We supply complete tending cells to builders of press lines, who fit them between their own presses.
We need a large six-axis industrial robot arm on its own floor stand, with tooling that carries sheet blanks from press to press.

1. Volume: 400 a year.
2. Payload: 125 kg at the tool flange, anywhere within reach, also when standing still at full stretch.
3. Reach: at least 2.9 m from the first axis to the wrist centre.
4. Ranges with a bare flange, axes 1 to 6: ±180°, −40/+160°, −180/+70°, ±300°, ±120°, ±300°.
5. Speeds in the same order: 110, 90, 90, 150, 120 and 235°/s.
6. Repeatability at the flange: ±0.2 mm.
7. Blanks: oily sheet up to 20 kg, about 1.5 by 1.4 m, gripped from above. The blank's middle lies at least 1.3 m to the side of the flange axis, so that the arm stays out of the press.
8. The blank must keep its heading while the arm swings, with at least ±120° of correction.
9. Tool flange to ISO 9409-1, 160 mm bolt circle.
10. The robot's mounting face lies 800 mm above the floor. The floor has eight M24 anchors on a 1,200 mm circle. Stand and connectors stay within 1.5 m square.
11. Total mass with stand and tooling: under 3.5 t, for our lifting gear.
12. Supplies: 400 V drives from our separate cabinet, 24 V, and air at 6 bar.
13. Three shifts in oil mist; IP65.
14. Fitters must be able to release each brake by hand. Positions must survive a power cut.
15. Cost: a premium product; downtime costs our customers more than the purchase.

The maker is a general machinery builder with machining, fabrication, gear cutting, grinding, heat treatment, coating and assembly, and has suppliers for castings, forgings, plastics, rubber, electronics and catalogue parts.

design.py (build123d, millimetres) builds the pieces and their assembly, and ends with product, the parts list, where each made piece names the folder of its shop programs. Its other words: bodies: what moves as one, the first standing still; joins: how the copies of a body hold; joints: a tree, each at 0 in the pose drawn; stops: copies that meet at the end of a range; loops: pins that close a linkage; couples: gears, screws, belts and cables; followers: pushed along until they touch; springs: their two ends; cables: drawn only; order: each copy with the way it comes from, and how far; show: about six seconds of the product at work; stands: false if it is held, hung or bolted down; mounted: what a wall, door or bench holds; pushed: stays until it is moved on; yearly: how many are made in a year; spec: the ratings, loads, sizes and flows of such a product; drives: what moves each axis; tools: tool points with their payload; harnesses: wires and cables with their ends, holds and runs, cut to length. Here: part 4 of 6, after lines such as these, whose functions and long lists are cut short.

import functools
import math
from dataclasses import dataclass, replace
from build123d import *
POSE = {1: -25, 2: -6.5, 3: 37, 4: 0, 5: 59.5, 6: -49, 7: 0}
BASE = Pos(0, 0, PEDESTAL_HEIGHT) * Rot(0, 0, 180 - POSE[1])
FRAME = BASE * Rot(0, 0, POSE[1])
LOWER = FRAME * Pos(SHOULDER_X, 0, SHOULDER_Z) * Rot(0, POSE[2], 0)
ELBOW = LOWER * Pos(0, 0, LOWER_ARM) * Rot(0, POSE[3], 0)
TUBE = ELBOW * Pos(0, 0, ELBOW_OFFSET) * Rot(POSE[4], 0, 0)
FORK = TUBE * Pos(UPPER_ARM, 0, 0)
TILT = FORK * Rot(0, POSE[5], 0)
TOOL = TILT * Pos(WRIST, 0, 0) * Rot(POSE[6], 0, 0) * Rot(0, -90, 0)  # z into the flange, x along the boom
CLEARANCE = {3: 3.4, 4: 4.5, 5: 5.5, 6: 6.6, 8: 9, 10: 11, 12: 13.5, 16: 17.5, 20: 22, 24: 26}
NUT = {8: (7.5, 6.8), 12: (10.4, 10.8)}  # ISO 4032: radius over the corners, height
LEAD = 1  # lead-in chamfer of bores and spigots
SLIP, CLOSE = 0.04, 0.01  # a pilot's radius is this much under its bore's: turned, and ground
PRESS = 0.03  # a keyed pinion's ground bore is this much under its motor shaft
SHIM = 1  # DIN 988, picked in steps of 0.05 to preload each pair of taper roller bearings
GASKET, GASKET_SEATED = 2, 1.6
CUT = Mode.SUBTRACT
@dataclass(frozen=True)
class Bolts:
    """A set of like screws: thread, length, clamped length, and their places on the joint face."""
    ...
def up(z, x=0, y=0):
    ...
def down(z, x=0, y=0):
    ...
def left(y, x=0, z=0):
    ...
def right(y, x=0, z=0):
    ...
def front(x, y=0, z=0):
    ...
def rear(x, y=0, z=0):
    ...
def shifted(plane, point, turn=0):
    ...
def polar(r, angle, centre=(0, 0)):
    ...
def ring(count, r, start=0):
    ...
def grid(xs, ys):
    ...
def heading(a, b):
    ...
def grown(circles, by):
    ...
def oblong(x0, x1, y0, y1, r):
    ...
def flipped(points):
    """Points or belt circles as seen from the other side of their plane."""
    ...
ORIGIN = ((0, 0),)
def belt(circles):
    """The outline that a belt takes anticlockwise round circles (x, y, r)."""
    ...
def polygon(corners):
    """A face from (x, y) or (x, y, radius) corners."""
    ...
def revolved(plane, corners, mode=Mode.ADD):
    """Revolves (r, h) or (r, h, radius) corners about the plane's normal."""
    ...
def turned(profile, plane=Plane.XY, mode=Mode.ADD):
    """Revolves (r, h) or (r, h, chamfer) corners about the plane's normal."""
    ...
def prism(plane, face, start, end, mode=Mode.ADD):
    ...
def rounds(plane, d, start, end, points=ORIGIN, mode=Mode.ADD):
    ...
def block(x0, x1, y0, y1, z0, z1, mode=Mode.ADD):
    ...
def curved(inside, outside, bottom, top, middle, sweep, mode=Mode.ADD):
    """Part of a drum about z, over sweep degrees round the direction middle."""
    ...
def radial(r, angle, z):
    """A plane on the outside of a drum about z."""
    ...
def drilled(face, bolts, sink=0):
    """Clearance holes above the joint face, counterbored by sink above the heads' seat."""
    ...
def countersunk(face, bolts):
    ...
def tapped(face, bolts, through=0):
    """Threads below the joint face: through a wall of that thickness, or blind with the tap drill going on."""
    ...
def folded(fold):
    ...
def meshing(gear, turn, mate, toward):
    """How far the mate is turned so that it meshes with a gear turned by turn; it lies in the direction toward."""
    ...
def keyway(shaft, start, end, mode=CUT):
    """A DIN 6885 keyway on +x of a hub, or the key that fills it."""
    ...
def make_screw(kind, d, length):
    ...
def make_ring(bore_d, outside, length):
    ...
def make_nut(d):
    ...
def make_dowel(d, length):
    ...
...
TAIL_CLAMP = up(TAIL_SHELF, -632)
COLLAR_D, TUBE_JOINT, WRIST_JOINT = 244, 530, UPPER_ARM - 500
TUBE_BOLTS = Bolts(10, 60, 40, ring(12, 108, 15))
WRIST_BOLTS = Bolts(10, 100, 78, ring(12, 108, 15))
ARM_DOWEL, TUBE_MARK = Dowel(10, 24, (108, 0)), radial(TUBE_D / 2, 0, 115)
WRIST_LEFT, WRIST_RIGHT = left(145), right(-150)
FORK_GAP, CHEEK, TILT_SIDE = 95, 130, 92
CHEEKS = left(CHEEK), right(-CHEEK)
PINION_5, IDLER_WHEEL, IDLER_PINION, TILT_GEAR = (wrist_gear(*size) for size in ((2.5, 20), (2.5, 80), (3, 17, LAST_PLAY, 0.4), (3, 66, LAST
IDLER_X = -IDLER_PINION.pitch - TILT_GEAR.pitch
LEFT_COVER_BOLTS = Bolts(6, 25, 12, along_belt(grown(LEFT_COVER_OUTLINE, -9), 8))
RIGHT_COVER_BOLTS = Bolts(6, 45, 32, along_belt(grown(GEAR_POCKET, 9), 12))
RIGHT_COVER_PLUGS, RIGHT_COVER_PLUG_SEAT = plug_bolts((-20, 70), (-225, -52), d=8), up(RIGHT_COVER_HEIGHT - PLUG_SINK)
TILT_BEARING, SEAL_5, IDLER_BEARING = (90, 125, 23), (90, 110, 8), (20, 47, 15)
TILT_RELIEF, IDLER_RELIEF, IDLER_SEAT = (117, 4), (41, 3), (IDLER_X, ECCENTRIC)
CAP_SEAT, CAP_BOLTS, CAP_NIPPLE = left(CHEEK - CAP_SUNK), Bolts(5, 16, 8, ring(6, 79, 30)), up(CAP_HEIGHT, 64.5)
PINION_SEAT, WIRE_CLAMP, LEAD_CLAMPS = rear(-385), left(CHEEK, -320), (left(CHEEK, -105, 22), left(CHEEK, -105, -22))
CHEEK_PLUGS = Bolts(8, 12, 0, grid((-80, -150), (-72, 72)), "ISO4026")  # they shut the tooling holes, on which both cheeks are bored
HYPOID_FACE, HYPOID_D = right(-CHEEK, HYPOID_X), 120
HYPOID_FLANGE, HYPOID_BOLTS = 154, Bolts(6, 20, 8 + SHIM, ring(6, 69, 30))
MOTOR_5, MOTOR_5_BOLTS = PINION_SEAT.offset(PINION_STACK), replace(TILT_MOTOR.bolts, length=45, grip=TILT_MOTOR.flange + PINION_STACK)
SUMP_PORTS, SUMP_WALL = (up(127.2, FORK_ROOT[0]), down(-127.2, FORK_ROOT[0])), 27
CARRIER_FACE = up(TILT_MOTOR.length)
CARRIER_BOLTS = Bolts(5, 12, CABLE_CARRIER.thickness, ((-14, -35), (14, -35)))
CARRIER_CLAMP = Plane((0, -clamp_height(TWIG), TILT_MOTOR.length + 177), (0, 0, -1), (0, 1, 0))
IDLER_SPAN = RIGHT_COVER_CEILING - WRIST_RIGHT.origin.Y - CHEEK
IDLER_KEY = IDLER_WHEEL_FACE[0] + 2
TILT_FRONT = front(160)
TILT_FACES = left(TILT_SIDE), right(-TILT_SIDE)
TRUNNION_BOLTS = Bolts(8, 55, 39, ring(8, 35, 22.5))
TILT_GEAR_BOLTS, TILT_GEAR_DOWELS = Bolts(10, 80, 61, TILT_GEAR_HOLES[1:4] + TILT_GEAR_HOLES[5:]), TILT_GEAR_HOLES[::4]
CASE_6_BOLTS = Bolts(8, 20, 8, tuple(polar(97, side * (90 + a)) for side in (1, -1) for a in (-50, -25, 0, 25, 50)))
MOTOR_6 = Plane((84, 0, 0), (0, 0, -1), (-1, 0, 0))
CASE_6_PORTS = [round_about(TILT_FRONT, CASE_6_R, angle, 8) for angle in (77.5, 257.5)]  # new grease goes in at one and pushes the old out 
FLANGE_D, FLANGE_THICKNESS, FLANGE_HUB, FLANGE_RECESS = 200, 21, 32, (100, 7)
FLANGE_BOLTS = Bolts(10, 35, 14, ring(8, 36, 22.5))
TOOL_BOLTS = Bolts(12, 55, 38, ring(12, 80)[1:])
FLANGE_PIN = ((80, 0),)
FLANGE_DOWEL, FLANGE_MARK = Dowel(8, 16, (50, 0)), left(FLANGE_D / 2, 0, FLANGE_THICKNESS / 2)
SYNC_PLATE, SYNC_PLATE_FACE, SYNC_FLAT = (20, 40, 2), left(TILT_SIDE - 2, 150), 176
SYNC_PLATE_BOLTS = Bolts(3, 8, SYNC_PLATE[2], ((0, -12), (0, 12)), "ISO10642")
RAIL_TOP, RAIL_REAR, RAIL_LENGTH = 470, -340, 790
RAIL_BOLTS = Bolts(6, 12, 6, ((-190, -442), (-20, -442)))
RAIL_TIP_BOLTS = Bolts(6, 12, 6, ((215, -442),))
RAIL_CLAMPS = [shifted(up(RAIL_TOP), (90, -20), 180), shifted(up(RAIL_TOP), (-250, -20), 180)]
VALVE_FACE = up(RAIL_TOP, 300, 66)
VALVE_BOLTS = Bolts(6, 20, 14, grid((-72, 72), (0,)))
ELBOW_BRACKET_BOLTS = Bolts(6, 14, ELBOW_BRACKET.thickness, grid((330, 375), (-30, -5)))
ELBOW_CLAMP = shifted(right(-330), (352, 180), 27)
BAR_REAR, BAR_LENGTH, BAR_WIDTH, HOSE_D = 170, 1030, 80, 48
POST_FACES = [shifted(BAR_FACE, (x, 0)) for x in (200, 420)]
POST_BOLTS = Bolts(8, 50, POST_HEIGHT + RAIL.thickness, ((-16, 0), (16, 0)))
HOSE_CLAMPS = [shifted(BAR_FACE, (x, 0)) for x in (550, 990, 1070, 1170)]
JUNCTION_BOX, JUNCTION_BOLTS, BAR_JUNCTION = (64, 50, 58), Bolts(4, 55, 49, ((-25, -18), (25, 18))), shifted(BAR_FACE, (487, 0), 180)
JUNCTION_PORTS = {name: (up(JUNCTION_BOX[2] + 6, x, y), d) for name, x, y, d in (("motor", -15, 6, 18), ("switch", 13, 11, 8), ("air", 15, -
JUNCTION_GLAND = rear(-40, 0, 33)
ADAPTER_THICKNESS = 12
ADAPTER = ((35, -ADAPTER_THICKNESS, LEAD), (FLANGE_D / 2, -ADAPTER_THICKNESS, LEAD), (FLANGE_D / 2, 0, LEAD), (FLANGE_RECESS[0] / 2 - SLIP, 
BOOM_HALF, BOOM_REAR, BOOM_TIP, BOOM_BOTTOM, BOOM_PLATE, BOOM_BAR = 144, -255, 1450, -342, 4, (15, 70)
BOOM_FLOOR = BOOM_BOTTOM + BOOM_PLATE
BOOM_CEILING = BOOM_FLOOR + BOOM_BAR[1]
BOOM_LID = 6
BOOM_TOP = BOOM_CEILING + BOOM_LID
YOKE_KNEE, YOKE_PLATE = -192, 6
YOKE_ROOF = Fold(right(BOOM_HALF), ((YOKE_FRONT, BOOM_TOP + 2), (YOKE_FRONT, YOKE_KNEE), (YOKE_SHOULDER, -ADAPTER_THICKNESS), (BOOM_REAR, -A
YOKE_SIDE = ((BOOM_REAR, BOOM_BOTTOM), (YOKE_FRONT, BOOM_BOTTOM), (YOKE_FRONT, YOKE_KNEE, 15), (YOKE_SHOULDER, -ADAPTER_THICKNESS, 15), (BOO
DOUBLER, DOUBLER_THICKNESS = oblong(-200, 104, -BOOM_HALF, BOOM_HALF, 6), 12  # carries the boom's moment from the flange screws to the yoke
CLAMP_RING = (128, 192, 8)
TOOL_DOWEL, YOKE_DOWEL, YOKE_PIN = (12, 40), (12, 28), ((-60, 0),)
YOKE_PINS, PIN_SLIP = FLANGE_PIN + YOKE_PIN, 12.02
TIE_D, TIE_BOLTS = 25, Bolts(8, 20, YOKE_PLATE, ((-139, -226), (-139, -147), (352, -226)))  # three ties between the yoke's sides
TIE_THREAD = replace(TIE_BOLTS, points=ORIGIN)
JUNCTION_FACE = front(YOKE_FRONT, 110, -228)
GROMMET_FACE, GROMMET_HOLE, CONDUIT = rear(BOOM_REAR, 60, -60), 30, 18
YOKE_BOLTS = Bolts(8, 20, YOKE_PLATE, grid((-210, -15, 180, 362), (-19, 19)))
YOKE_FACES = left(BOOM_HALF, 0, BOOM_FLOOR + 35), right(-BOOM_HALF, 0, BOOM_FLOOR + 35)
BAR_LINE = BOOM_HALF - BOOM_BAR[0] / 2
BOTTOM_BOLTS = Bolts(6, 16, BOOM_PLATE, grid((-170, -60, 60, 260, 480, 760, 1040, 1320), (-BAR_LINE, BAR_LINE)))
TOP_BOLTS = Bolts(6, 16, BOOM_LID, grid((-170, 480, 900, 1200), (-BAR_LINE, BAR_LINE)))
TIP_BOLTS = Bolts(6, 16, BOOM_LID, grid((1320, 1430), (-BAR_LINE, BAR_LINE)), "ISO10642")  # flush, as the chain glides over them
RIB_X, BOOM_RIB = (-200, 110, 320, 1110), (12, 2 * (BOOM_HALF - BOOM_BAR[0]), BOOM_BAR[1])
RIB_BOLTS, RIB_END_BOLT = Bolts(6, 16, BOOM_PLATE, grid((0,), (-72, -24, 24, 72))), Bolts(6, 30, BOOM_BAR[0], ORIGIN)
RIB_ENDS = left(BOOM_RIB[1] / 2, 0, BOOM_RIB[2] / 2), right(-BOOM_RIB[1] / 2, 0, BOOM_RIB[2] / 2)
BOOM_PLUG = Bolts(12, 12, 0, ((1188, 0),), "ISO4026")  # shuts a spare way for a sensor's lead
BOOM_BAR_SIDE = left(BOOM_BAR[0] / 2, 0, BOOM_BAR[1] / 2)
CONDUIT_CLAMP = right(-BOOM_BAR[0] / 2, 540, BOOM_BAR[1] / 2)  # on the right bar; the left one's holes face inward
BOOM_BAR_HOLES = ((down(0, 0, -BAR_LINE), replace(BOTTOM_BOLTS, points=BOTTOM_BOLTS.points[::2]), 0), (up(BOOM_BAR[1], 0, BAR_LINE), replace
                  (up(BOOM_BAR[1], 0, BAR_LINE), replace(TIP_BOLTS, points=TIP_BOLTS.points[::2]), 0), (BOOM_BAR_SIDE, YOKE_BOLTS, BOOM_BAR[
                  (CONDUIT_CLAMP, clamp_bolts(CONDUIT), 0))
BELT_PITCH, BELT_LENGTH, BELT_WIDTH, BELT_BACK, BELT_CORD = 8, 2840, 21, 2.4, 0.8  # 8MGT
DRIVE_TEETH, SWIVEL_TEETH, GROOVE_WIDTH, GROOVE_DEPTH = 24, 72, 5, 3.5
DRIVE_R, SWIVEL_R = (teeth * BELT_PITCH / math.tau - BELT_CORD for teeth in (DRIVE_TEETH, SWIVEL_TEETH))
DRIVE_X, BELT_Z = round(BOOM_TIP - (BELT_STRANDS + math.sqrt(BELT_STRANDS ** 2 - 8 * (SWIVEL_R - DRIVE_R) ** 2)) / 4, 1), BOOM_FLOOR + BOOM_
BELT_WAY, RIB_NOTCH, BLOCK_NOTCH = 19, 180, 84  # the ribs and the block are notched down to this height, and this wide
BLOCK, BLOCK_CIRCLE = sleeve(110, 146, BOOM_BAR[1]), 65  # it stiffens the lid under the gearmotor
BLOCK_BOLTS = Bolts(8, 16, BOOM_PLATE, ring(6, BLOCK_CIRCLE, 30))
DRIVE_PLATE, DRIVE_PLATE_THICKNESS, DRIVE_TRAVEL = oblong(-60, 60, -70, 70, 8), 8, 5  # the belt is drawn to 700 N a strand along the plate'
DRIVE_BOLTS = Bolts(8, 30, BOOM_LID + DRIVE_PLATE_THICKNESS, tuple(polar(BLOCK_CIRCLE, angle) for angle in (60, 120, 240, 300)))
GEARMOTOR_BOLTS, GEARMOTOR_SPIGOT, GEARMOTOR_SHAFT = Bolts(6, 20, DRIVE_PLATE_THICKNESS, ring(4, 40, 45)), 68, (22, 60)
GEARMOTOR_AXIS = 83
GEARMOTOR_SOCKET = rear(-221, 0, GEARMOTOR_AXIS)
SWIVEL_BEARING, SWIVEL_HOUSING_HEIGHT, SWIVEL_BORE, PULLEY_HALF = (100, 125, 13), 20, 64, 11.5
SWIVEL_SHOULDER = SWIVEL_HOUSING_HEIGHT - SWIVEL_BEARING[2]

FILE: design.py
SWIVEL_HOUSING = ((58.5, 0, LEAD / 2), (82, 0, LEAD), (82, SWIVEL_HOUSING_HEIGHT, LEAD), (SWIVEL_BEARING[1] / 2, SWIVEL_HOUSING_HEIGHT, LEAD), (SWIVEL_BEARING[1] / 2, SWIVEL_SHOULDER), (58.5, SWIVEL_SHOULDER))
FLOOR_HOUSING_BOLTS = Bolts(6, 16, BOOM_PLATE, ring(8, 72, 22.5))
LID_HOUSING_BOLTS = replace(FLOOR_HOUSING_BOLTS, grip=BOOM_LID, kind="ISO10642")
SPINDLE_R, SPINDLE_ENDS, SPINDLE_SEATS = SWIVEL_BEARING[0] / 2, (-43, 45), (SWIVEL_HOUSING_HEIGHT - BOOM_BAR[1] / 2, BOOM_BAR[1] / 2 - SWIVEL_HOUSING_HEIGHT - 0.2)

SWIVEL_PULLEY = ((SWIVEL_BORE / 2, SPINDLE_ENDS[0], LEAD), (SPINDLE_R, SPINDLE_ENDS[0], LEAD), (SPINDLE_R, SPINDLE_SEATS[0]), (53.5, SPINDLE_SEATS[0]), (53.5, -PULLEY_HALF - 2), (96, -PULLEY_HALF - 2),
                 (96, -PULLEY_HALF), (SWIVEL_R, -PULLEY_HALF), (SWIVEL_R, PULLEY_HALF), (53.5, PULLEY_HALF), (53.5, SPINDLE_SEATS[1]), (SPINDLE_R, SPINDLE_SEATS[1]), (SPINDLE_R, SPINDLE_ENDS[1], LEAD),
                 (SWIVEL_BORE / 2, SPINDLE_ENDS[1], LEAD))
POST_WAY, POST_BORE, POST_CIRCLE, DRUM_FLOOR = 106, 56, 41, 6  # floor and lid are open round the spindle
POST_TOP, DRUM_Z = (BELT_Z + end for end in SPINDLE_ENDS)
POST_TOP_BOLTS = Bolts(8, 110, DRUM_Z + DRUM_FLOOR - POST_TOP, ring(6, POST_CIRCLE))
CROSS_PLATE_TOP, CROSS_PLATE = -563, (300, 460, 12)
WAIST_D, WAIST = 300, 200  # the plate is waisted beside the post, to spare the wrist
POST_LENGTH = POST_TOP - CROSS_PLATE_TOP
TOOL_POST = ((POST_BORE / 2, 0, LEAD), (SPINDLE_R, 0, LEAD), (SPINDLE_R, POST_LENGTH, LEAD), (SWIVEL_BORE / 2 - SLIP, POST_LENGTH), (SWIVEL_BORE / 2 - SLIP, POST_LENGTH + 5, LEAD), (POST_BORE / 2, POST_LENGTH + 5))
POST_WINDOW, POST_WINDOW_D = rear(-SPINDLE_R, 0, 90), 40  # the air hose and the switch's lead come out here
POST_FOOT_BOLTS = Bolts(8, 30, CROSS_PLATE[2], ring(6, POST_CIRCLE))
# The energy chain lies round the tip, from a bracket on the lid, through a bend, back onto a drum on the spindle. It is drawn as two rigid halves, without the hose and lead in it
CHAIN_RADII, DRUM_RADII, CHAIN_HEIGHT, CHAIN_END, CHAIN_LINKS, DRUM_LINKS, DRUM_WRAP = (165, 215), (65, 115), 64, 130, 20, 6, 150
CHAIN_BRACKET, CHAIN_BRACKET_SWEEP = CHAIN_END + 6, 12
CHAIN_BOLTS = Bolts(6, 70, CHAIN_HEIGHT, tuple(polar(r, CHAIN_BRACKET) for r in (177, 200)))
CHAIN_PORTS = {name: radial(CHAIN_RADII[1] + 6, CHAIN_BRACKET, z) for name, z in (("air", 18), ("switch", 46))}
DRUM_PORTS = {name: down(-8, 0, y) for name, y in (("air", 11), ("switch", -11))}
BOOM_HOSE, BOOM_LINES = 28, 11
BOOM_CLAMP, LINE_CLAMPS = shifted(up(BOOM_LID), (440, -10), 90), [up(BOOM_LID, x, 85) for x in (690, 1000)]
SPINE_Y, SPINE, SPINE_REAR, SPINE_LENGTH = 205, 50, 800, 1440
SPINE_TOP = CROSS_PLATE_TOP - CROSS_PLATE[2]
SPINE_BOLTS = Bolts(8, 75, CROSS_PLATE[2] + SPINE, grid((BOOM_TIP - 120, BOOM_TIP + 120), (-SPINE_Y, SPINE_Y)))
CROSS_ARM, TUBE_WALL = 40, 3
SLEEVE_TUBE, SLEEVE_HOLE = (9, 12), 12.2  # crush sleeves drop through a tube's top wall and bear on its floor
CROSS_BOTTOM = SPINE_TOP - SPINE - CROSS_ARM
CROSS_ARMS = ((968, -490, 315), (1472, -240, 660), (2168, -440, 640))  # place along the boom, and its two ends
CROSS_BOLTS = Bolts(8, 100, SPINE + CROSS_ARM, grid([x for x, _, _ in CROSS_ARMS[::2]], (-SPINE_Y, SPINE_Y)))
MIDDLE_BOLTS = Bolts(8, 120, CROSS_PLATE[2] + SPINE + CROSS_ARM, grid([CROSS_ARMS[1][0]], (-SPINE_Y, SPINE_Y)))
CUPS = ((0, -450, -1), (0, 275, 1), (1, -60, 1), (1, 620, -1), (2, 600, 1), (2, -400, 1))  # arm, place on it, side; their middle lies 145 mm off the swivel, and so stays 1.3 m from the flange axis
STEM_OFFSET, STEM_D, STEM_TOP, STEM_BOTTOM, CUP_HEIGHT = 52, 20, -560, -878, 54
STEM_PORT = front(22, 0, 20)
HOLDER = (90, 30, 30)
HOLDER_BOLTS = Bolts(8, 60, CROSS_ARM, tuple((CROSS_ARMS[arm][0], y) for arm, y, _ in CUPS))
HOLDER_THREAD = replace(HOLDER_BOLTS, points=ORIGIN)
HOLDER_PLACES = [shifted(up(CROSS_BOTTOM), point, 90 - 90 * side) for point, (_, _, side) in zip(HOLDER_BOLTS.points, CUPS)]
HOLDER_END = front(HOLDER[0] - 16, 0, -HOLDER[2] / 2)
SET_SCREW = Bolts(8, 12, 0, ORIGIN, "ISO4026")
EJECTOR_FACE = up(CROSS_PLATE_TOP, BOOM_TIP, 135)
EJECTOR_BOLTS = Bolts(6, 20, 10, ((-100, 0), (100, 0)))


def make_adapter():
    with BuildPart() as adapter:
        turned(ADAPTER)
        rounds(Plane.XY, CLEARANCE[12], -ADAPTER_THICKNESS, 0, TOOL_BOLTS.points, CUT)
        rounds(Plane.XY, PIN_SLIP, -ADAPTER_THICKNESS, 0, FLANGE_PIN, CUT)
        rounds(Plane.XY, YOKE_DOWEL[0], -ADAPTER_THICKNESS, 0, YOKE_PIN, CUT)
    return adapter.part


def make_yoke_roof():
    with BuildPart() as yoke:
        folded(YOKE_ROOF)
        drilled(down(0), TOOL_BOLTS)
        rounds(down(0), PIN_SLIP, 0, TOOL_BOLTS.grip, YOKE_PINS, CUT)
        tapped(JUNCTION_FACE, JUNCTION_BOLTS, YOKE_PLATE)
        rounds(GROMMET_FACE, GROMMET_HOLE, -YOKE_PLATE, 0, mode=CUT)
    return yoke.part


def make_yoke_doubler():
    with BuildPart() as doubler:
        prism(Plane.XY, belt(DOUBLER), 0, DOUBLER_THICKNESS)
        rounds(Plane.XY, CLEARANCE[TOOL_BOLTS.d], 0, DOUBLER_THICKNESS, flipped(TOOL_BOLTS.points), CUT)
        rounds(Plane.XY, PIN_SLIP, 0, DOUBLER_THICKNESS, YOKE_PINS, CUT)
    return doubler.part


def make_clamp_ring():
    with BuildPart() as washer:
        add(make_ring(*CLAMP_RING))
        drilled(Plane.XY, TOOL_BOLTS)
    return washer.part


def make_yoke_side():
    with BuildPart() as side:
        prism(Plane.XY, polygon(YOKE_SIDE), 0, YOKE_PLATE)
        drilled(up(0, 0, YOKE_FACES[0].origin.Z), YOKE_BOLTS)
        drilled(Plane.XY, TIE_BOLTS)
    return side.part


def make_yoke_tie():
    with BuildPart() as tie:
        rounds(Plane.XY, TIE_D, 0, 2 * BOOM_HALF)
        for end in (down(0), up(2 * BOOM_HALF)):
            tapped(end, TIE_THREAD)
    return tie.part


def make_junction_box():
    width, height, depth = JUNCTION_BOX
    with BuildPart() as box:
        prism(Plane.XY, belt(oblong(-width / 2, width / 2, -height / 2, height / 2, 5)), 0, depth)
        chamfer(box.edges().group_by(Axis.Z)[-1], 1.5)
        drilled(Plane.XY, JUNCTION_BOLTS, sink=depth - JUNCTION_BOLTS.grip)
        for port, d in (*JUNCTION_PORTS.values(), (JUNCTION_GLAND, 36)):
            rounds(port, d, -10, 0)
    return box.part


def make_grommet():
    r, barb, flange = GROMMET_HOLE / 2, GROMMET_HOLE / 2 + 1, GROMMET_HOLE / 2 + 4
    return make_turned(((CONDUIT / 2, -YOKE_PLATE - 3), (barb, -YOKE_PLATE - 3, 2), (barb, -YOKE_PLATE), (r, -YOKE_PLATE), (r, 0), (flange, 0), (flange, 3, 1), (CONDUIT / 2, 3)))


def make_boom_rib():
    thickness, _, height = BOOM_RIB
    half = RIB_NOTCH / 2
    with BuildPart() as rib:
        Box(*BOOM_RIB, align=(Align.CENTER, Align.CENTER, Align.MIN))
        prism(front(0), polygon([(-half, BELT_WAY, 5), (half, BELT_WAY, 5), (half, height), (-half, height)]), -thickness, thickness, CUT)
        tapped(down(0), RIB_BOLTS)
        for end in RIB_ENDS:
            tapped(end, RIB_END_BOLT)
    return rib.part


def make_boom_bar():
    with BuildPart() as bar:  # one piece serves both sides
        block(BOOM_REAR, BOOM_TIP, -BOOM_BAR[0] / 2, BOOM_BAR[0] / 2, 0, BOOM_BAR[1])
        for face, bolts, wall in BOOM_BAR_HOLES:
            tapped(face, bolts, wall)
        rounds(BOOM_BAR_SIDE, CLEARANCE[RIB_END_BOLT.d], -BOOM_BAR[0], 0, [(RIB_X[-1], 0)], CUT)
    return bar.part


def make_boom_bottom():
    with BuildPart() as plate:
        block(BOOM_REAR, BOOM_TIP, -BOOM_HALF, BOOM_HALF, 0, BOOM_PLATE)
        rounds(up(0, BOOM_TIP), 2 * BOOM_HALF, 0, BOOM_PLATE)
        drilled(Plane.XY, BOTTOM_BOLTS)
        for x in RIB_X:
            drilled(up(0, x), RIB_BOLTS)
        drilled(up(0, DRIVE_X), BLOCK_BOLTS)
        rounds(up(0, BOOM_TIP), POST_WAY, 0, BOOM_PLATE, mode=CUT)
        drilled(up(0, BOOM_TIP), FLOOR_HOUSING_BOLTS)
    return plate.part


def make_boom_top():
    with BuildPart() as plate:
        block(BOOM_REAR, BOOM_TIP, -BOOM_HALF, BOOM_HALF, 0, BOOM_LID)
        rounds(up(0, BOOM_TIP), 2 * CHAIN_RADII[1] - 10, 0, BOOM_LID)
        drilled(Plane.XY, TOP_BOLTS)
        rounds(up(0, BOOM_TIP), POST_WAY, 0, BOOM_LID, mode=CUT)
        countersunk(Plane.XY, TIP_BOLTS)
        countersunk(up(0, BOOM_TIP), LID_HOUSING_BOLTS)
        rounds(up(0, DRIVE_X), 2 * BLOCK[0][0], 0, BOOM_LID, mode=CUT)
        drilled(up(0, DRIVE_X), DRIVE_BOLTS)
        tapped(up(BOOM_LID, BOOM_TIP), CHAIN_BOLTS, BOOM_LID)
        tapped(BOOM_CLAMP, clamp_bolts(BOOM_HOSE), BOOM_LID)
        for face in LINE_CLAMPS:
            tapped(face, clamp_bolts(BOOM_LINES), BOOM_LID)
    return plate.part


def make_boom_nose():
    with BuildPart() as nose:
        add(make_ring(2 * (BOOM_HALF - BOOM_PLATE), 2 * BOOM_HALF, BOOM_BAR[1]))
        block(-200, 0, -200, 200, 0, BOOM_BAR[1], CUT)
    return nose.part


def make_boom_block():
    with BuildPart() as spacer:
        turned(BLOCK)
        tapped(down(0), BLOCK_BOLTS)
        tapped(up(BOOM_BAR[1]), DRIVE_BOLTS)
        block(0, 2 * BLOCK_CIRCLE, -BLOCK_NOTCH / 2, BLOCK_NOTCH / 2, BELT_WAY, BOOM_BAR[1], CUT)
    return spacer.part


def make_drive_plate():
    r = CLEARANCE[DRIVE_BOLTS.d] / 2
    with BuildPart() as plate:
        prism(Plane.XY, belt(DRIVE_PLATE), 0, DRIVE_PLATE_THICKNESS)
        rounds(Plane.XY, GEARMOTOR_SPIGOT + 0.2, 0, DRIVE_PLATE_THICKNESS, mode=CUT)
        drilled(Plane.XY, GEARMOTOR_BOLTS)
        for x, y in DRIVE_BOLTS.points:
            prism(Plane.XY, belt(((x - DRIVE_TRAVEL, y, r), (x + DRIVE_TRAVEL, y, r))), 0, DRIVE_PLATE_THICKNESS, CUT)
    return plate.part


def gearmotor_core(play=0):
    return (0, -5), (15 + play, -5), (15 + play, 10 - play), (25 + play, 10 - play), (25 + play, 36 + play), (0, 36 + play)


def make_gearmotor_case():
    with BuildPart() as case:  # origin on its flange; the motor lies rearward
        rounds(Plane.XY, 90, 0, 48)
        turned(((0, -5), (GEARMOTOR_SPIGOT / 2, -5, LEAD), (GEARMOTOR_SPIGOT / 2, 0), (0, 0)))
        prism(Plane.XY, belt(oblong(-43, 43, -43, 43, 8)), GEARMOTOR_AXIS - 43, GEARMOTOR_AXIS + 43)
        prism(GEARMOTOR_SOCKET, octagon(80, 96), GEARMOTOR_SOCKET.origin.X + 40, -6)
        rounds(GEARMOTOR_SOCKET, 18, -6, 0)
        turned(gearmotor_core(0.05), mode=CUT)
        tapped(down(0), GEARMOTOR_BOLTS)
    return case.part


def make_gearmotor_shaft():
    d, length = GEARMOTOR_SHAFT
    with BuildPart() as shaft:
        turned(((0, -length), (d / 2, -length, LEAD), (d / 2, -5), *gearmotor_core()[1:]))
        keyway(d, 3 - length, -30, Mode.ADD)
    return shaft.part


def grooved(r, teeth):
    """The belt's grooves in a pulley of that outside radius."""
    groove = belt(((r - GROOVE_DEPTH + GROOVE_WIDTH / 2, 0, GROOVE_WIDTH / 2), (r + 5, 0, GROOVE_WIDTH / 2)))
    extrude([up(-PULLEY_HALF) * Rot(0, 0, 360 * k / teeth) * groove for k in range(teeth)], 2 * PULLEY_HALF, dir=(0, 0, 1), mode=CUT)


def make_drive_pulley():
    r = (GEARMOTOR_SHAFT[0] - PRESS) / 2
    with BuildPart() as pulley:  # shrunk on warm; its flange keeps the belt from above, and the large pulley's from below
        turned(((r, -PULLEY_HALF, LEAD), (DRIVE_R, -PULLEY_HALF), (DRIVE_R, PULLEY_HALF), (DRIVE_R + 4, PULLEY_HALF), (DRIVE_R + 4, PULLEY_HALF + 2), (r, PULLEY_HALF + 2, LEAD)))
        grooved(DRIVE_R, DRIVE_TEETH)
        keyway(GEARMOTOR_SHAFT[0], -PULLEY_HALF, PULLEY_HALF + 2)
    return pulley.part


def make_swivel_pulley():
    with BuildPart() as pulley:
        turned(SWIVEL_PULLEY)
        grooved(SWIVEL_R, SWIVEL_TEETH)
        drilled(up(SPINDLE_ENDS[0]), POST_TOP_BOLTS)
    return pulley.part


def make_toothed_belt():
    wheels = (DRIVE_X, 0, DRIVE_R), (BOOM_TIP, 0, SWIVEL_R)
    with BuildPart() as loop:  # its teeth aren't drawn
        prism(Plane.XY, belt(grown(wheels, BELT_BACK)), -BELT_WIDTH / 2, BELT_WIDTH / 2)
        prism(Plane.XY, belt(wheels), -BELT_WIDTH / 2, BELT_WIDTH / 2, CUT)
    return loop.part


def make_swivel_housing():
    with BuildPart() as housing:
        turned(SWIVEL_HOUSING)
        tapped(down(0), FLOOR_HOUSING_BOLTS)
    return housing.part


def make_tool_post():
    with BuildPart() as post:
        turned(TOOL_POST)
        tapped(up(POST_LENGTH), POST_TOP_BOLTS)
        tapped(down(0), POST_FOOT_BOLTS)
        rounds(POST_WINDOW, POST_WINDOW_D, -SPINDLE_R, 0, mode=CUT)
    return post.part


def chain_run(plane, radii, start, sweep, links, width):
    """A bend of the energy chain, anticlockwise from the angle start."""
    inner, outer = radii
    section = plane * Plane.XZ.rotated((0, 0, start)).location * polygon([(inner + 5, 0), (outer - 6, 0), (outer - 6, CHAIN_HEIGHT - 5), (inner + 5, CHAIN_HEIGHT - 5)])
    revolve(section, Axis(plane.origin, plane.z_dir), sweep)
    with Locations([plane.location * Rot(0, 0, start + sweep * (k + 0.5) / links) * Pos((inner + outer) / 2, 0, CHAIN_HEIGHT / 2) for k in range(links)]):
        Box(outer - inner, width, CHAIN_HEIGHT)


def make_chain():
    bend = (DRUM_RADII[1] + CHAIN_RADII[0]) / 2
    with BuildPart() as chain:
        chain_run(Plane.XY, CHAIN_RADII, -CHAIN_END, 2 * CHAIN_END + 1, CHAIN_LINKS, 34)
        chain_run(up(0, *polar(bend, -CHAIN_END)), [r - bend for r in CHAIN_RADII], -CHAIN_END - 180, 182, 4, 16)
        rounds(Plane.XY, 2 * DRUM_RADII[1] + 4, 0, CHAIN_HEIGHT, mode=CUT)
        curved(*CHAIN_RADII, 0, CHAIN_HEIGHT, CHAIN_BRACKET, CHAIN_BRACKET_SWEEP)
        for port in CHAIN_PORTS.values():
            rounds(port, 12, -8, 0)
        drilled(Plane.XY, CHAIN_BOLTS)
    return chain.part


def make_chain_drum():
    lid, r = up(BOOM_TOP + 1 - DRUM_Z), DRUM_RADII[0] + 6
    with BuildPart() as drum:
        chain_run(lid, DRUM_RADII, -CHAIN_END, DRUM_WRAP, DRUM_LINKS, 24)
        turned(((0, 0), (r, 0), (r, CHAIN_HEIGHT - 10), (r - 10, CHAIN_HEIGHT - 10), (r - 10, DRUM_FLOOR), (0, DRUM_FLOOR)))
        for port in DRUM_PORTS.values():
            rounds(port, 12, -8, 0)
        rounds(Plane.XY, CLEARANCE[POST_TOP_BOLTS.d], 0, DRUM_FLOOR, POST_TOP_BOLTS.points, CUT)
    return drum.part


def make_cross_plate():
    length, width, thickness = CROSS_PLATE
    with BuildPart() as plate:
        prism(up(0, BOOM_TIP), belt(oblong(-length / 2, length / 2, -width / 2, width / 2, 15)), 0, thickness)
        rounds(up(0, BOOM_TIP), POST_BORE, 0, thickness, mode=CUT)
        rounds(up(0, BOOM_TIP), WAIST_D, 0, thickness, [(side * (WAIST + WAIST_D) / 2, 0) for side in (-1, 1)], CUT)
        drilled(up(0, BOOM_TIP), POST_FOOT_BOLTS)
        rounds(Plane.XY, CLEARANCE[8], 0, thickness, SPINE_BOLTS.points + MIDDLE_BOLTS.points, CUT)
        rounds(Plane.XY, STEM_D + 6, 0, thickness, [(CROSS_ARMS[1][0] + STEM_OFFSET, CUPS[2][1])], CUT)
        tapped(up(thickness, BOOM_TIP, EJECTOR_FACE.origin.Y), EJECTOR_BOLTS, thickness)
    return plate.part


def make_square_tube(side, start, end, holes):
    half = side / 2
    with BuildPart() as tube:  # along x, with upright holes
        prism(front(0), belt(oblong(-half, half, -half, half, TUBE_WALL + 1)), start, end)
        prism(front(0), belt(oblong(TUBE_WALL - half, half - TUBE_WALL, TUBE_WALL - half, half - TUBE_WALL, 1)), start, end, CUT)
        rounds(Plane.XY, CLEARANCE[8], -half, 0, [(x, 0) for x in holes], CUT)
        rounds(Plane.XY, SLEEVE_HOLE, 0, half, [(x, 0) for x in holes], CUT)
    return tube.part


def make_crush_sleeve(side):
    return make_ring(*SLEEVE_TUBE, side - TUBE_WALL)


SPINE_HOLES = [x for x, _ in (SPINE_BOLTS.points + CROSS_BOLTS.points + MIDDLE_BOLTS.points)[::2]]


def cross_arm_holes(number):
    return [-SPINE_Y, SPINE_Y] + [y for arm, y, _ in CUPS if arm == number]


def make_spine():
    return make_square_tube(SPINE, SPINE_REAR, SPINE_REAR + SPINE_LENGTH, SPINE_HOLES)


def make_cross_arm(number):
    return make_square_tube(CROSS_ARM, *CROSS_ARMS[number][1:], cross_arm_holes(number))


def make_holder():
    length, width, height = HOLDER
    with BuildPart() as holder:
        block(-16, length - 16, -width / 2, width / 2, -height, 0)
        tapped(Plane.XY, HOLDER_THREAD, height)
        rounds(Plane.XY, STEM_D + 0.1, -height, 0, [(STEM_OFFSET, 0)], CUT)
        tapped(HOLDER_END, SET_SCREW, 14)
    return holder.part


def make_stem():
    length = STEM_TOP - STEM_BOTTOM
    with BuildPart() as stem:  # spring level compensator, origin at its lower end
        turned(((0, 14), (5, 14), (5, 0), (11, 0, 1), (11, 26, 1), (8, 26), (8, 120), (STEM_D / 2, 120), (STEM_D / 2, length, 2), (0, length)))
        rounds(STEM_PORT, 10, -16, 0)
    return stem.part


def make_cup():
    with BuildPart() as cup:  # bellows cup, origin under its nipple
        revolved(Plane.XY, [(0, 12), (5, 12), (5, 0), (16, 0, 3), (20, -12), (34, -20, 3), (25, -30), (39, -CUP_HEIGHT + 4), (39, -CUP_HEIGHT), (35, -CUP_HEIGHT), (20, -32), (0, -30)])
    return cup.part


EJECTOR_PORTS, EJECTOR_INLET = [left(42, x, 36) for x in (-70, -42, -14, 14, 42, 70)], rear(-100, 18, 53)
VACUUM_SWITCH = rear(-112, -14, 64)


def make_ejector():
    with BuildPart() as ejector:
        prism(Plane.XY, belt(oblong(-110, 110, -30, 30, 4)), 0, EJECTOR_BOLTS.grip)
        prism(Plane.XY, belt(oblong(-88, 88, -30, 30, 4)), 0, 80)
        for port in (*EJECTOR_PORTS, EJECTOR_INLET):
            rounds(port, 16, -12, 0)
        rounds(VACUUM_SWITCH, 16, -24, 0)
        drilled(Plane.XY, EJECTOR_BOLTS)
    return ejector.part


# ---------------------------------------------------------------- places
def on(link, *planes):
    return [link * plane.location for plane in planes]


def at(link, plane, z=0, turn=0):
    return link * plane.location * Pos(0, 0, z) * Rot(0, 0, turn)


def spread(place, points, z=0):
    return [place * Pos(x, y, z) for x, y in points]


# Each gear is turned so that it meshes with the one after it.
TURN_1 = meshing(CENTRE_GEAR, 0, PINION_1, 180)
TURN_B = meshing(TUBE_GEAR, -POSE[4], PINION_B, heading((0, 0), SHAFT_B_AT))
TURN_A = meshing(WHEEL_B, TURN_B, PINION_A, heading(SHAFT_B_AT, SHAFT_A_AT))
TURN_4 = -meshing(WHEEL_A, TURN_A, PINION_4, heading(SHAFT_A_AT, MOTOR_4_AT))
TURN_IDLER = meshing(TILT_GEAR, -POSE[5], IDLER_PINION, 180)
TURN_HYPOID = meshing(IDLER_WHEEL, TURN_IDLER, PINION_5, 180)

MOTORS = {1: at(FRAME, MOTOR_1), 2: at(FRAME, MOTOR_2), 3: at(ELBOW, MOTOR_3), 4: at(ELBOW, MOTOR_4), 5: at(FORK, MOTOR_5), 6: at(TILT, MOTOR_6)}
ROTORS = {**MOTORS, 1: at(FRAME, MOTOR_1, turn=TURN_1), 4: at(ELBOW, MOTOR_4, turn=TURN_4 - MOTOR_4_TURN)}
MAIN_AXES = (1, 2, 3)
GEAR_SHAFTS = on(ELBOW, shifted(GEAR_FLOOR, SHAFT_A_AT, TURN_A), shifted(GEAR_FLOOR, SHAFT_B_AT, TURN_B))
SHAFT_BEARINGS = [shaft * Pos(0, 0, z) for z in (-SHAFT_BEARING[2], SHAFT_SPAN) for shaft in GEAR_SHAFTS]
IDLER, HYPOID = at(FORK, right(-CHEEK, IDLER_X), turn=TURN_IDLER), at(FORK, HYPOID_FACE, turn=TURN_HYPOID)
IDLER_BEARINGS = [IDLER * Pos(0, 0, z) for z in (-IDLER_BEARING[2], IDLER_SPAN)]
TILT_BEARINGS = [at(FORK, cheek, -TILT_BEARING[2]) for cheek in CHEEKS]
BEARING_CAP_PLACE, LEFT_COVER = at(FORK, CAP_SEAT), at(FORK, WRIST_LEFT, GASKET_SEATED)


def bush_pair(seat, bearing, span):
    return [seat * Pos(0, 0, -bearing[2]), seat * Pos(0, 0, span + bearing[2]) * Rot(0, 180, 0)]


SHAFT_BUSHES = bush_pair(at(ELBOW, shifted(GEAR_FLOOR, BUSH_B_AT, SHAFT_B_ANGLE)), SHAFT_BEARING, SHAFT_SPAN)
IDLER_BUSHES = bush_pair(at(FORK, shifted(CHEEKS[1], IDLER_SEAT)), IDLER_BEARING, IDLER_SPAN)
SHIMS = {  # bore and outside, and places
    "Shaft shim": ((SHAFT_BEARING[0], 35), [shaft * Pos(0, 0, SHAFT_SPAN - SHIM) for shaft in GEAR_SHAFTS]), "Idler shim": ((IDLER_BEARING[0], 28), [IDLER * Pos(0, 0, IDLER_SPAN - SHIM)]),
    "Tube shim": ((REAR_BEARING[0], 160), on(TUBE, rear(REAR_BEARING_X))), "Tilt shim": ((TILT_BEARING[0], 110), on(TILT, CHEEKS[0])),
}
KEY_PLACES = [shaft * Pos(KEY_FLOOR, 0, z) for shaft, z in zip((*GEAR_SHAFTS, IDLER), (*KEYS_AT, IDLER_KEY))]
ALONG_TUBE = at(TUBE, front(0))
SOCKET_PLATE = at(BASE, SOCKET_FACE)
STRAP_UNDERSIDE = at(BASE, STRAP_FACE, STRAP_BOLTS.grip)
EARTH_POINT = at(BASE, EARTH_FACE)
SHELL = Pos(0, 0, FLOOR_PLATE[2])
STOP_AXIS = at(BASE, front(-STOP_1_RADIUS, 0, STOP_SEAT.origin.Z + STOP_PIVOT_HEIGHT))
BOX = at(FRAME, BOX_FACE)
BOX_INSIDE = BOX * Pos(0, 0, BOX_FLOOR.thickness)
CABLE_ENTRY = at(BOX_INSIDE, ENTRY_FACE, BOX_HEIGHT)
LEG_WINDOW = at(FRAME, WINDOW_FACE, GASKET_SEATED)
LEG_ENTRY = at(LEG_WINDOW, LEG_ENTRY_FACE)
EYE = at(BALANCER, right(0, EYE_X))
EYE_BEARING_PLACE = at(LOWER, CRANK, PIN_SHOULDER)
BARREL = at(BALANCER, front(BARREL_REAR))
LUGS = [at(FRAME, face, -LUG_THICKNESS) for face in BRIDGE_FACES]
SPRING_SEATS = on(BALANCER, front(PISTON_X), front(GUIDE_X + GUIDE_FLANGE / 2))
COLLAR = at(BALANCER, front(-COLLAR_THICKNESS / 2))
TRUNNIONS = on(COLLAR, *COLLAR_FACES)
NIPPLES = [*(place * Pos(0, 0, STUB_LENGTH) for place in TRUNNIONS), at(BEARING_CAP_PLACE, CAP_NIPPLE)]
DOWELS = {  # name: dowel, and its joint faces
    "Tube gear dowel": (TUBE_GEAR_DOWEL, on(TUBE, rear(TUBE_END))), "Arm dowel": (ARM_DOWEL, on(ALONG_TUBE, down(TUBE_JOINT), down(WRIST_JOINT))), "Flange dowel": (FLANGE_DOWEL, on(TOOL, down(FLANGE_HUB))),
}
YOKE_SIDES = on(TOOL, right(BOOM_HALF + YOKE_PLATE), right(-BOOM_HALF))
BOOM_RIBS = [TOOL * Pos(x, 0, BOOM_FLOOR) for x in RIB_X]
JUNCTIONS = at(TOOL, JUNCTION_FACE), at(ELBOW, BAR_JUNCTION)
LID, DRIVE, SPINDLE, DRUM = TOOL * Pos(0, 0, BOOM_CEILING), TOOL * Pos(DRIVE_X, 0, BELT_Z), TOOL * Pos(BOOM_TIP, 0, BELT_Z), TOOL * Pos(BOOM_TIP, 0, DRUM_Z)
GEARMOTOR, CHAIN = TOOL * Pos(DRIVE_X, 0, BOOM_TOP + DRIVE_PLATE_THICKNESS), TOOL * Pos(BOOM_TIP, 0, BOOM_TOP)
SWIVEL_HOUSINGS = on(TOOL, up(BOOM_FLOOR, BOOM_TIP), down(BOOM_CEILING, BOOM_TIP))
SWIVEL_BEARINGS = [SPINDLE * Pos(0, 0, z) for z in (SPINDLE_SEATS[0] - SWIVEL_BEARING[2], SPINDLE_SEATS[1])]
HOLDERS = on(TOOL, *HOLDER_PLACES)
STEMS = [holder * Pos(STEM_OFFSET, 0, STEM_BOTTOM - CROSS_BOTTOM) for holder in HOLDERS]

SPINE_PLACES = [TOOL * Pos(0, side * SPINE_Y, SPINE_TOP - SPINE / 2) for side in (1, -1)]
CROSS_ARM_PLACES = [TOOL * Pos(x, 0, CROSS_BOTTOM + CROSS_ARM / 2) * Rot(0, 0, 90) for x, _, _ in CROSS_ARMS]
NUTS = spread(TOOL * Pos(0, 0, SPINE_TOP - SPINE - NUT[8][1]), SPINE_BOLTS.points) + spread(TOOL * Pos(0, 0, CROSS_BOTTOM - NUT[8][1]), CROSS_BOLTS.points + MIDDLE_BOLTS.points)

CLAMPS = {  # name: bundle, the bodies that carry them, and their places
    "Trunk clamp": (TRUNK, ("base", "frame"), [STRAP_UNDERSIDE, at(FRAME, MAST_CLAMP)]),
    "Branch clamp": (BRANCH, ("frame", "frame", "lower arm", "lower arm", "arm housing"),
                     on(FRAME, *BRIDGE_CLAMPS) + on(LOWER, ARM_BRACKET_CLAMP, ARM_CLAMP) + on(ELBOW, ELBOW_CLAMP)),
    "Twig clamp": (TWIG, ("arm housing",) * 3 + ("tube",), on(ELBOW, *RAIL_CLAMPS, TAIL_CLAMP) + on(MOTORS[5], CARRIER_CLAMP)),
    "Wire clamp": (TAIL_WIRES, ("tube",), on(FORK, WIRE_CLAMP)),
    "Power lead clamp": (POWER_LEAD, ("tube",), on(FORK, LEAD_CLAMPS[0])),
    "Signal lead clamp": (SIGNAL_LEAD, ("tube",), on(FORK, LEAD_CLAMPS[1])),
    "Hose clamp": (HOSE_D, ("arm housing",) * 4, on(ELBOW, *HOSE_CLAMPS)),
    "Boom clamp": (BOOM_HOSE, ("tool",), on(LID, BOOM_CLAMP)),
    "Line clamp": (BOOM_LINES, ("tool",) * 2, on(LID, *LINE_CLAMPS)),
    "Conduit clamp": (CONDUIT, ("tool",), on(TOOL * Pos(0, -BAR_LINE, BOOM_FLOOR), CONDUIT_CLAMP)),
}
# Screws of M10 and more are class 12.9 and the others 8.8, and all are set in thread-locker, which also seals threads that go through; neither is listed
SCREWS = {  # name: screws, the body that they are in, and their joint faces
    "Foot bolt": (FOOT_BOLTS, "base", [BASE]),
    "Hatch screw": (HATCH_SCREW, "base", on(SHELL, *HATCH_FACES)),
    "Stop cheek screw": (STOP_BOLTS, "base", on(BASE, *STOP_CHEEK_SEATS)),
    "Drain plug": (DRAIN_PLUG, "base", on(BASE, SLEEVE_SEAT)),
    "Carrier 1 screw": (CARRIER_1_BOLTS, "base", on(BASE, CARRIER_1_SEAT)),
    "Sleeve screw": (SLEEVE_BOLTS, "base", on(BASE, SLEEVE_SEAT)),
    "Band screw": (BAND_SCREW, "base", on(BASE, *BAND_FACES)),
    "Socket plate screw": (SOCKET_PLATE_BOLTS, "base", [SOCKET_PLATE]),
    "Power socket screw": (POWER_SOCKET_BOLTS, "base", [SOCKET_PLATE * Pos(*POWER_SOCKET, 4)]),
    "Signal socket screw": (SIGNAL_SOCKET_BOLTS, "base", spread(SOCKET_PLATE, ROUND_SOCKETS, 4)),
    "Strap screw": (STRAP_BOLTS, "base", on(BASE, STRAP_FACE)),
    "Earth screw": (EARTH_SCREW, "base", [EARTH_POINT]),
    "Sync bracket screw": (SYNC_BOLTS, "base", on(BASE, SYNC_FACE)),
    "Ring screw": (RING_BOLTS, "frame", on(FRAME, RING_FACE)),
    "Centre gear screw": (CENTRE_GEAR_BOLTS, "centre gear", on(FRAME, CENTRE_GEAR_FACE)),
    "Main motor screw": (MAIN_MOTOR.bolts, ("frame", "frame", "arm housing"), [MOTORS[axis] for axis in MAIN_AXES]),
    "Frame oil plug": (FRAME_PLUGS, "frame", on(FRAME, FRAME_PLUG_FACE)),
    "Case 2 screw": (CASE_2_BOLTS, "frame", on(FRAME, FRAME_RIGHT)),
    "Shoulder cover screw": (COVER_2_BOLTS, "frame", on(FRAME, FRAME_LEFT)),
    "Shoulder oil plug": (COVER_2_PLUGS, "frame", on(at(FRAME, FRAME_LEFT), COVER_2_PLUG_SEAT)),
    "Shoulder damper screw": (DAMPER_BOLTS, "frame", on(FRAME, *SHOULDER_STOPS)),
    "Turn damper screw": (TURN_DAMPER_BOLTS, "frame", on(FRAME, TURN_STOP)),
    "Level plug": (LEVEL_PLUG, "frame", on(FRAME, LEVEL_FACE)),
    "Brake board screw": (BRAKE_BOARD_BOLTS, "frame", [at(FRAME, BAY, -BAY_DEPTH)]),
    "Bay screw": (BAY_BOLTS, "frame", on(FRAME, BAY)),
    "Window screw": (WINDOW_BOLTS, "frame", on(FRAME, WINDOW_FACE)),
    "Leg entry screw": (LEG_ENTRY_BOLTS, "frame", [LEG_ENTRY]),
    "Box screw": (BOX_BOLTS, "frame", [BOX]),
    "Measurement board screw": (MAIN_BOARD_BOLTS, "frame", [BOX_INSIDE]),
    "Box lid screw": (BOX_LID_BOLTS, "frame", [BOX_INSIDE]),
    "Cable entry screw": (ENTRY_BOLTS, "frame", [CABLE_ENTRY]),
    "Mast screw": (MAST_BOLTS, "frame", on(FRAME, FRAME_RIGHT)),
    "Lug screw": (LUG_BOLTS, "frame", on(FRAME, *LUG_FACES)),
    "Bridge screw": (BRIDGE_BOLTS, "frame", on(FRAME, *BRIDGE_FACES)),
    "Barrel lid screw": (LID_SCREW, "barrel", on(BARREL, *LID_FACES)),
    "Jack hole plug": (JACK_PLUGS, "barrel", on(BARREL, down(0))),
    "Piston bolt": (PISTON_BOLT, "rod", on(BALANCER, rear(PISTON_X + ROD_SEAT))),
    "Eye retainer screw": (RETAINER_BOLTS, "rod", on(EYE, up(EYE_WIDTH / 2))),
    "Crank pin screw": (PIN_BOLT, "lower arm", [at(LOWER, CRANK, CRANK_PIN[-1][1])]),
    "Crank set screw": (CRANK_LOCK, "lower arm", on(at(LOWER, CRANK), CRANK_LOCK_FACE)),
    "Carrier 2 screw": (CARRIER_2_BOLTS, "lower arm", on(LOWER, CARRIER_2_SEAT)),
    "Case 3 screw": (CASE_3_BOLTS, "lower arm", on(LOWER, HUB_3_INNER)),
    "Elbow cover screw": (ELBOW_COVER_BOLTS, "lower arm", on(LOWER, HUB_3_OUTER)),
    "Arm bracket screw": (ARM_BRACKET_BOLTS, "lower arm", on(LOWER, ARM_BRACKET_FACE)),
    "Carrier 3 screw": (CARRIER_3_BOLTS, "arm housing", on(ELBOW, CARRIER_3_SEAT)),
    "Elbow damper screw": (DAMPER_3_BOLTS, "arm housing", on(ELBOW, *ELBOW_STOPS)),
    "Elbow oil plug": (LARGE_PORT, "arm housing", on(ELBOW, *ELBOW_PORTS)),
    "Case 3 oil plug": (SMALL_PORT, "lower arm", on(at(LOWER, HUB_3_INNER), CASE_3_PORT)),
    "Roll motor screw": (ROLL_MOTOR.bolts, "arm housing", [MOTORS[4]]),
    "Gear case plug": (CASE_PLUGS, "arm housing", on(ELBOW, CASE_PLUG_FACE)),
    "Gear cover screw": (GEAR_COVER_BOLTS, "arm housing", on(ELBOW, CASE_FACE)),
    "Gear cover oil plug": (GEAR_COVER_PLUGS, "arm housing", on(at(ELBOW, CASE_FACE), GEAR_COVER_PLUG_SEAT)),
    "Tail bracket screw": (TAIL_BRACKET_BOLTS, "arm housing", on(ELBOW, TAIL_BRACKET_FACE)),
    "Rail plate screw": (RAIL_PLATE_BOLTS, "arm housing", on(ELBOW, RIB_FACE)),
    "Rail stay screw": (RAIL_STAY_BOLTS, "arm housing", on(ELBOW, RIB_FACE)),
    "Rail screw": (RAIL_BOLTS, "arm housing", on(ELBOW, RIB_FACE)),
    "Rail tip screw": (RAIL_TIP_BOLTS, "arm housing", on(ELBOW, RIB_FACE)),
    "Elbow bracket screw": (ELBOW_BRACKET_BOLTS, "arm housing", on(ELBOW, up(RAIL_TOP))),
    "Valve screw": (VALVE_BOLTS, "arm housing", on(ELBOW, VALVE_FACE)),
    "Tube gear screw": (TUBE_GEAR_BOLTS, "tube", on(TUBE, rear(TUBE_END))),
    "Tube screw": (TUBE_BOLTS, "tube", on(ALONG_TUBE, down(TUBE_JOINT))),
    "Wrist screw": (WRIST_BOLTS, "tube", on(ALONG_TUBE, down(WRIST_JOINT))),
    "Hose post screw": (POST_BOLTS, "arm housing", on(ELBOW, *POST_FACES)),
    "Tilt motor screw": (MOTOR_5_BOLTS, "tube", on(FORK, PINION_SEAT)),
    "Wrist motor screw": (FLANGE_MOTOR.bolts, "tilt housing", [MOTORS[6]]),
    "Sump plug": (LARGE_PORT, "tube", on(FORK, *SUMP_PORTS)),
    "Bearing cap screw": (CAP_BOLTS, "tube", [BEARING_CAP_PLACE]),
    "Cable carrier screw": (CARRIER_BOLTS, "tube", on(MOTORS[5], CARRIER_FACE)),
    "Cheek plug": (CHEEK_PLUGS, "tube", on(FORK, *CHEEKS)),
    "Hypoid screw": (HYPOID_BOLTS, "tube", on(FORK, HYPOID_FACE)),
    "Left cover screw": (LEFT_COVER_BOLTS, "tube", [LEFT_COVER]),
    "Right cover screw": (RIGHT_COVER_BOLTS, "tube", on(FORK, WRIST_RIGHT)),
    "Wrist oil plug": (RIGHT_COVER_PLUGS, "tube", on(at(FORK, WRIST_RIGHT), RIGHT_COVER_PLUG_SEAT)),
    "Trunnion screw": (TRUNNION_BOLTS, "tilt housing", on(TILT, TILT_FACES[0])),
    "Tilt gear screw": (TILT_GEAR_BOLTS, "tilt housing", on(TILT, TILT_FACES[1])),
    "Case 6 screw": (CASE_6_BOLTS, "tilt housing", on(TILT, TILT_FRONT)),
    "Case 6 grease plug": (SMALL_PORT, "tilt housing", on(TILT, *CASE_6_PORTS)),
    "Sync plate screw": (SYNC_PLATE_BOLTS, "tilt housing", on(TILT, SYNC_PLATE_FACE)),
    "Flange screw": (FLANGE_BOLTS, "tool", on(TOOL, down(FLANGE_HUB))),
    "Tool screw": (TOOL_BOLTS, "tool", on(TOOL, down(0))),
    "Yoke screw": (YOKE_BOLTS, "tool", on(TOOL, *YOKE_FACES)),
    "Tie screw": (TIE_THREAD, "tool", [TOOL * face(side * BOOM_HALF, *point).location for face, side in ((left, 1), (right, -1)) for point in TIE_BOLTS.points]),
    "Junction box screw": (JUNCTION_BOLTS, ("tool", "arm housing"), JUNCTIONS),
    "Rib screw": (RIB_BOLTS, "tool", [at(rib, down(0)) for rib in BOOM_RIBS]),
    "Rib end screw": (RIB_END_BOLT, "tool", on(BOOM_RIBS[-1], *RIB_ENDS)),
    "Boom plug": (BOOM_PLUG, "tool", on(TOOL, *YOKE_FACES)),
    "Boom bottom screw": (BOTTOM_BOLTS, "tool", on(TOOL, down(BOOM_FLOOR))),
    "Boom top screw": (TOP_BOLTS, "tool", on(TOOL, up(BOOM_CEILING))),
    "Boom tip screw": (TIP_BOLTS, "tool", [LID]),
    "Boom block screw": (BLOCK_BOLTS, "tool", on(TOOL, down(BOOM_FLOOR, DRIVE_X))),
    "Drive plate screw": (DRIVE_BOLTS, "tool", on(LID, up(0, DRIVE_X))),
    "Gearmotor screw": (GEARMOTOR_BOLTS, "tool", on(GEARMOTOR, down(0))),
    "Floor housing screw": (FLOOR_HOUSING_BOLTS, "tool", on(SWIVEL_HOUSINGS[0], down(0))),
    "Lid housing screw": (LID_HOUSING_BOLTS, "tool", on(SWIVEL_HOUSINGS[1], down(0))),
    "Post top screw": (POST_TOP_BOLTS, "swivel", on(TOOL, up(POST_TOP, BOOM_TIP))),
    "Post foot screw": (POST_FOOT_BOLTS, "swivel", on(TOOL, down(CROSS_PLATE_TOP, BOOM_TIP))),
    "Chain screw": (CHAIN_BOLTS, "tool", [CHAIN]),
    "Spine screw": (SPINE_BOLTS, "swivel", on(TOOL, up(SPINE_TOP - SPINE))),
    "Cross arm screw": (CROSS_BOLTS, "swivel", on(TOOL, up(CROSS_BOTTOM))),
    "Middle arm screw": (MIDDLE_BOLTS, "swivel", on(TOOL, up(CROSS_BOTTOM))),
    "Holder screw": (HOLDER_BOLTS, "swivel", on(TOOL, up(CROSS_BOTTOM))),
    "Stem set screw": (SET_SCREW, "swivel", [at(holder, HOLDER_END) for holder in HOLDERS]),
    "Ejector screw": (EJECTOR_BOLTS, "swivel", on(TOOL, EJECTOR_FACE)),
    **{f"{name} screw": (clamp_bolts(d), bodies, places) for name, (d, bodies, places) in CLAMPS.items()},
}


def shims(name):
    (bore_d, outside), places = SHIMS[name]
    return [place * make_ring(bore_d + 0.1, outside, SHIM) for place in places]


def dowels(name):
    dowel, faces = DOWELS[name]
    return [face * Pos(*dowel.point, -dowel.length / 2) * make_dowel(dowel.d, dowel.length) for face in faces]


def plug_seals(*names):
    return [place * make_ring(*PLUG_SEALS[SCREWS[name][0].d]) for name in names for place in spread(SCREWS[name][2][0], SCREWS[name][0].points)]


def screws(name):
    bolts, _, faces = SCREWS[name]
    return [place * make_screw(bolts.kind, bolts.d, bolts.length) for face in faces for place in spread(face, bolts.points, bolts.grip)]


if __name__ == "__main__":
    main_motors = [MOTORS[axis] for axis in MAIN_AXES]
    assembly = Compound(children=[
        Pos(0, 0, 0) * make_floor_plate(),  # Floor plate-1
        SHELL * make_pedestal_shell(),  # Pedestal shell-1
        SHELL * make_hatch_cover(),  # Hatch cover-1
        *[Rot(0, 0, 45 * k) * Pos(PEDESTAL_D / 2, PEDESTAL_WALL / 2, FLOOR_PLATE[2]) * Rot(90, 0, 0) * make_gusset() for k in range(8)],  # Gusset
        BASE * Pos(0, 0, -TOP_PLATE[2]) * make_top_plate(),  # Top plate-1
        *[place * make_dowel(20, 60) for place in spread(BASE, FOOT_DOWELS, -32)],  # Foot dowel
        BASE * make_base(),  # Base-1
        *[place * make_ring(25, 44, 4) for place in spread(BASE, FOOT_BOLTS.points, WASHER_SEAT)],  # Foot washer
        BASE * make_band(),  # Band-1
        at(BASE, SLEEVE_SEAT) * make_cable_sleeve(),  # Cable sleeve-1
        at(BASE, SLEEVE_SEAT, SLEEVE_GROOVE) * make_o_ring(SLEEVE_D),  # Sleeve O-ring-1
        at(BASE, CARRIER_1_SEAT, 1.5 - O_RING_GROOVE[1]) * make_o_ring(CARRIER_O_RING),  # Carrier 1 O-ring-1
        *[place * make_stop_cheek() for place in on(BASE, *STOP_CHEEK_SEATS)],  # Stop cheek
        STOP_AXIS * Pos(0, 0, -STOP_PIVOT[1] / 2) * make_stop_pivot(),  # Stop pivot-1
        *[place * make_stop_absorber() for place in on(BASE, *ABSORBER_SEATS)],  # Stop absorber
        STOP_AXIS * Pos(0, 0, -STOP_THICKNESS / 2) * Rot(0, 0, -STOP_TILT) * make_stop_pin(),  # Stop pin-1
        SOCKET_PLATE * make_socket_plate(),  # Socket plate-1
        SOCKET_PLATE * Pos(*POWER_SOCKET, 4) * make_power_socket(),  # Power socket-1
        SOCKET_PLATE * Pos(*SIGNAL_SOCKET, 4) * make_signal_socket(),  # Signal socket-1
        SOCKET_PLATE * Pos(*SWIVEL_SOCKET, 4) * make_signal_socket(),  # Swivel socket-1
        SOCKET_PLATE * Pos(*AIR_INLET, 4) * make_air_coupling(),  # Air coupling-1
        SOCKET_PLATE * Pos(*AIR_INLET, -NUT[AIR_THREAD][1]) * make_nut(AIR_THREAD),  # Air coupling nut-1
        at(BASE, STRAP_FACE) * make_cable_strap(),  # Cable strap-1
        EARTH_POINT * make_ring(*EARTH_WASHER),  # Earth lock washer-1
        BASE * make_sync_bracket(),  # Sync bracket-1
        BASE * make_reducer_1_carrier(),  # Reducer 1 carrier-1
        FRAME * make_reducer_1_case(),  # Reducer 1 case-1
        FRAME * make_reducer_1_input(),  # Reducer 1 input-1
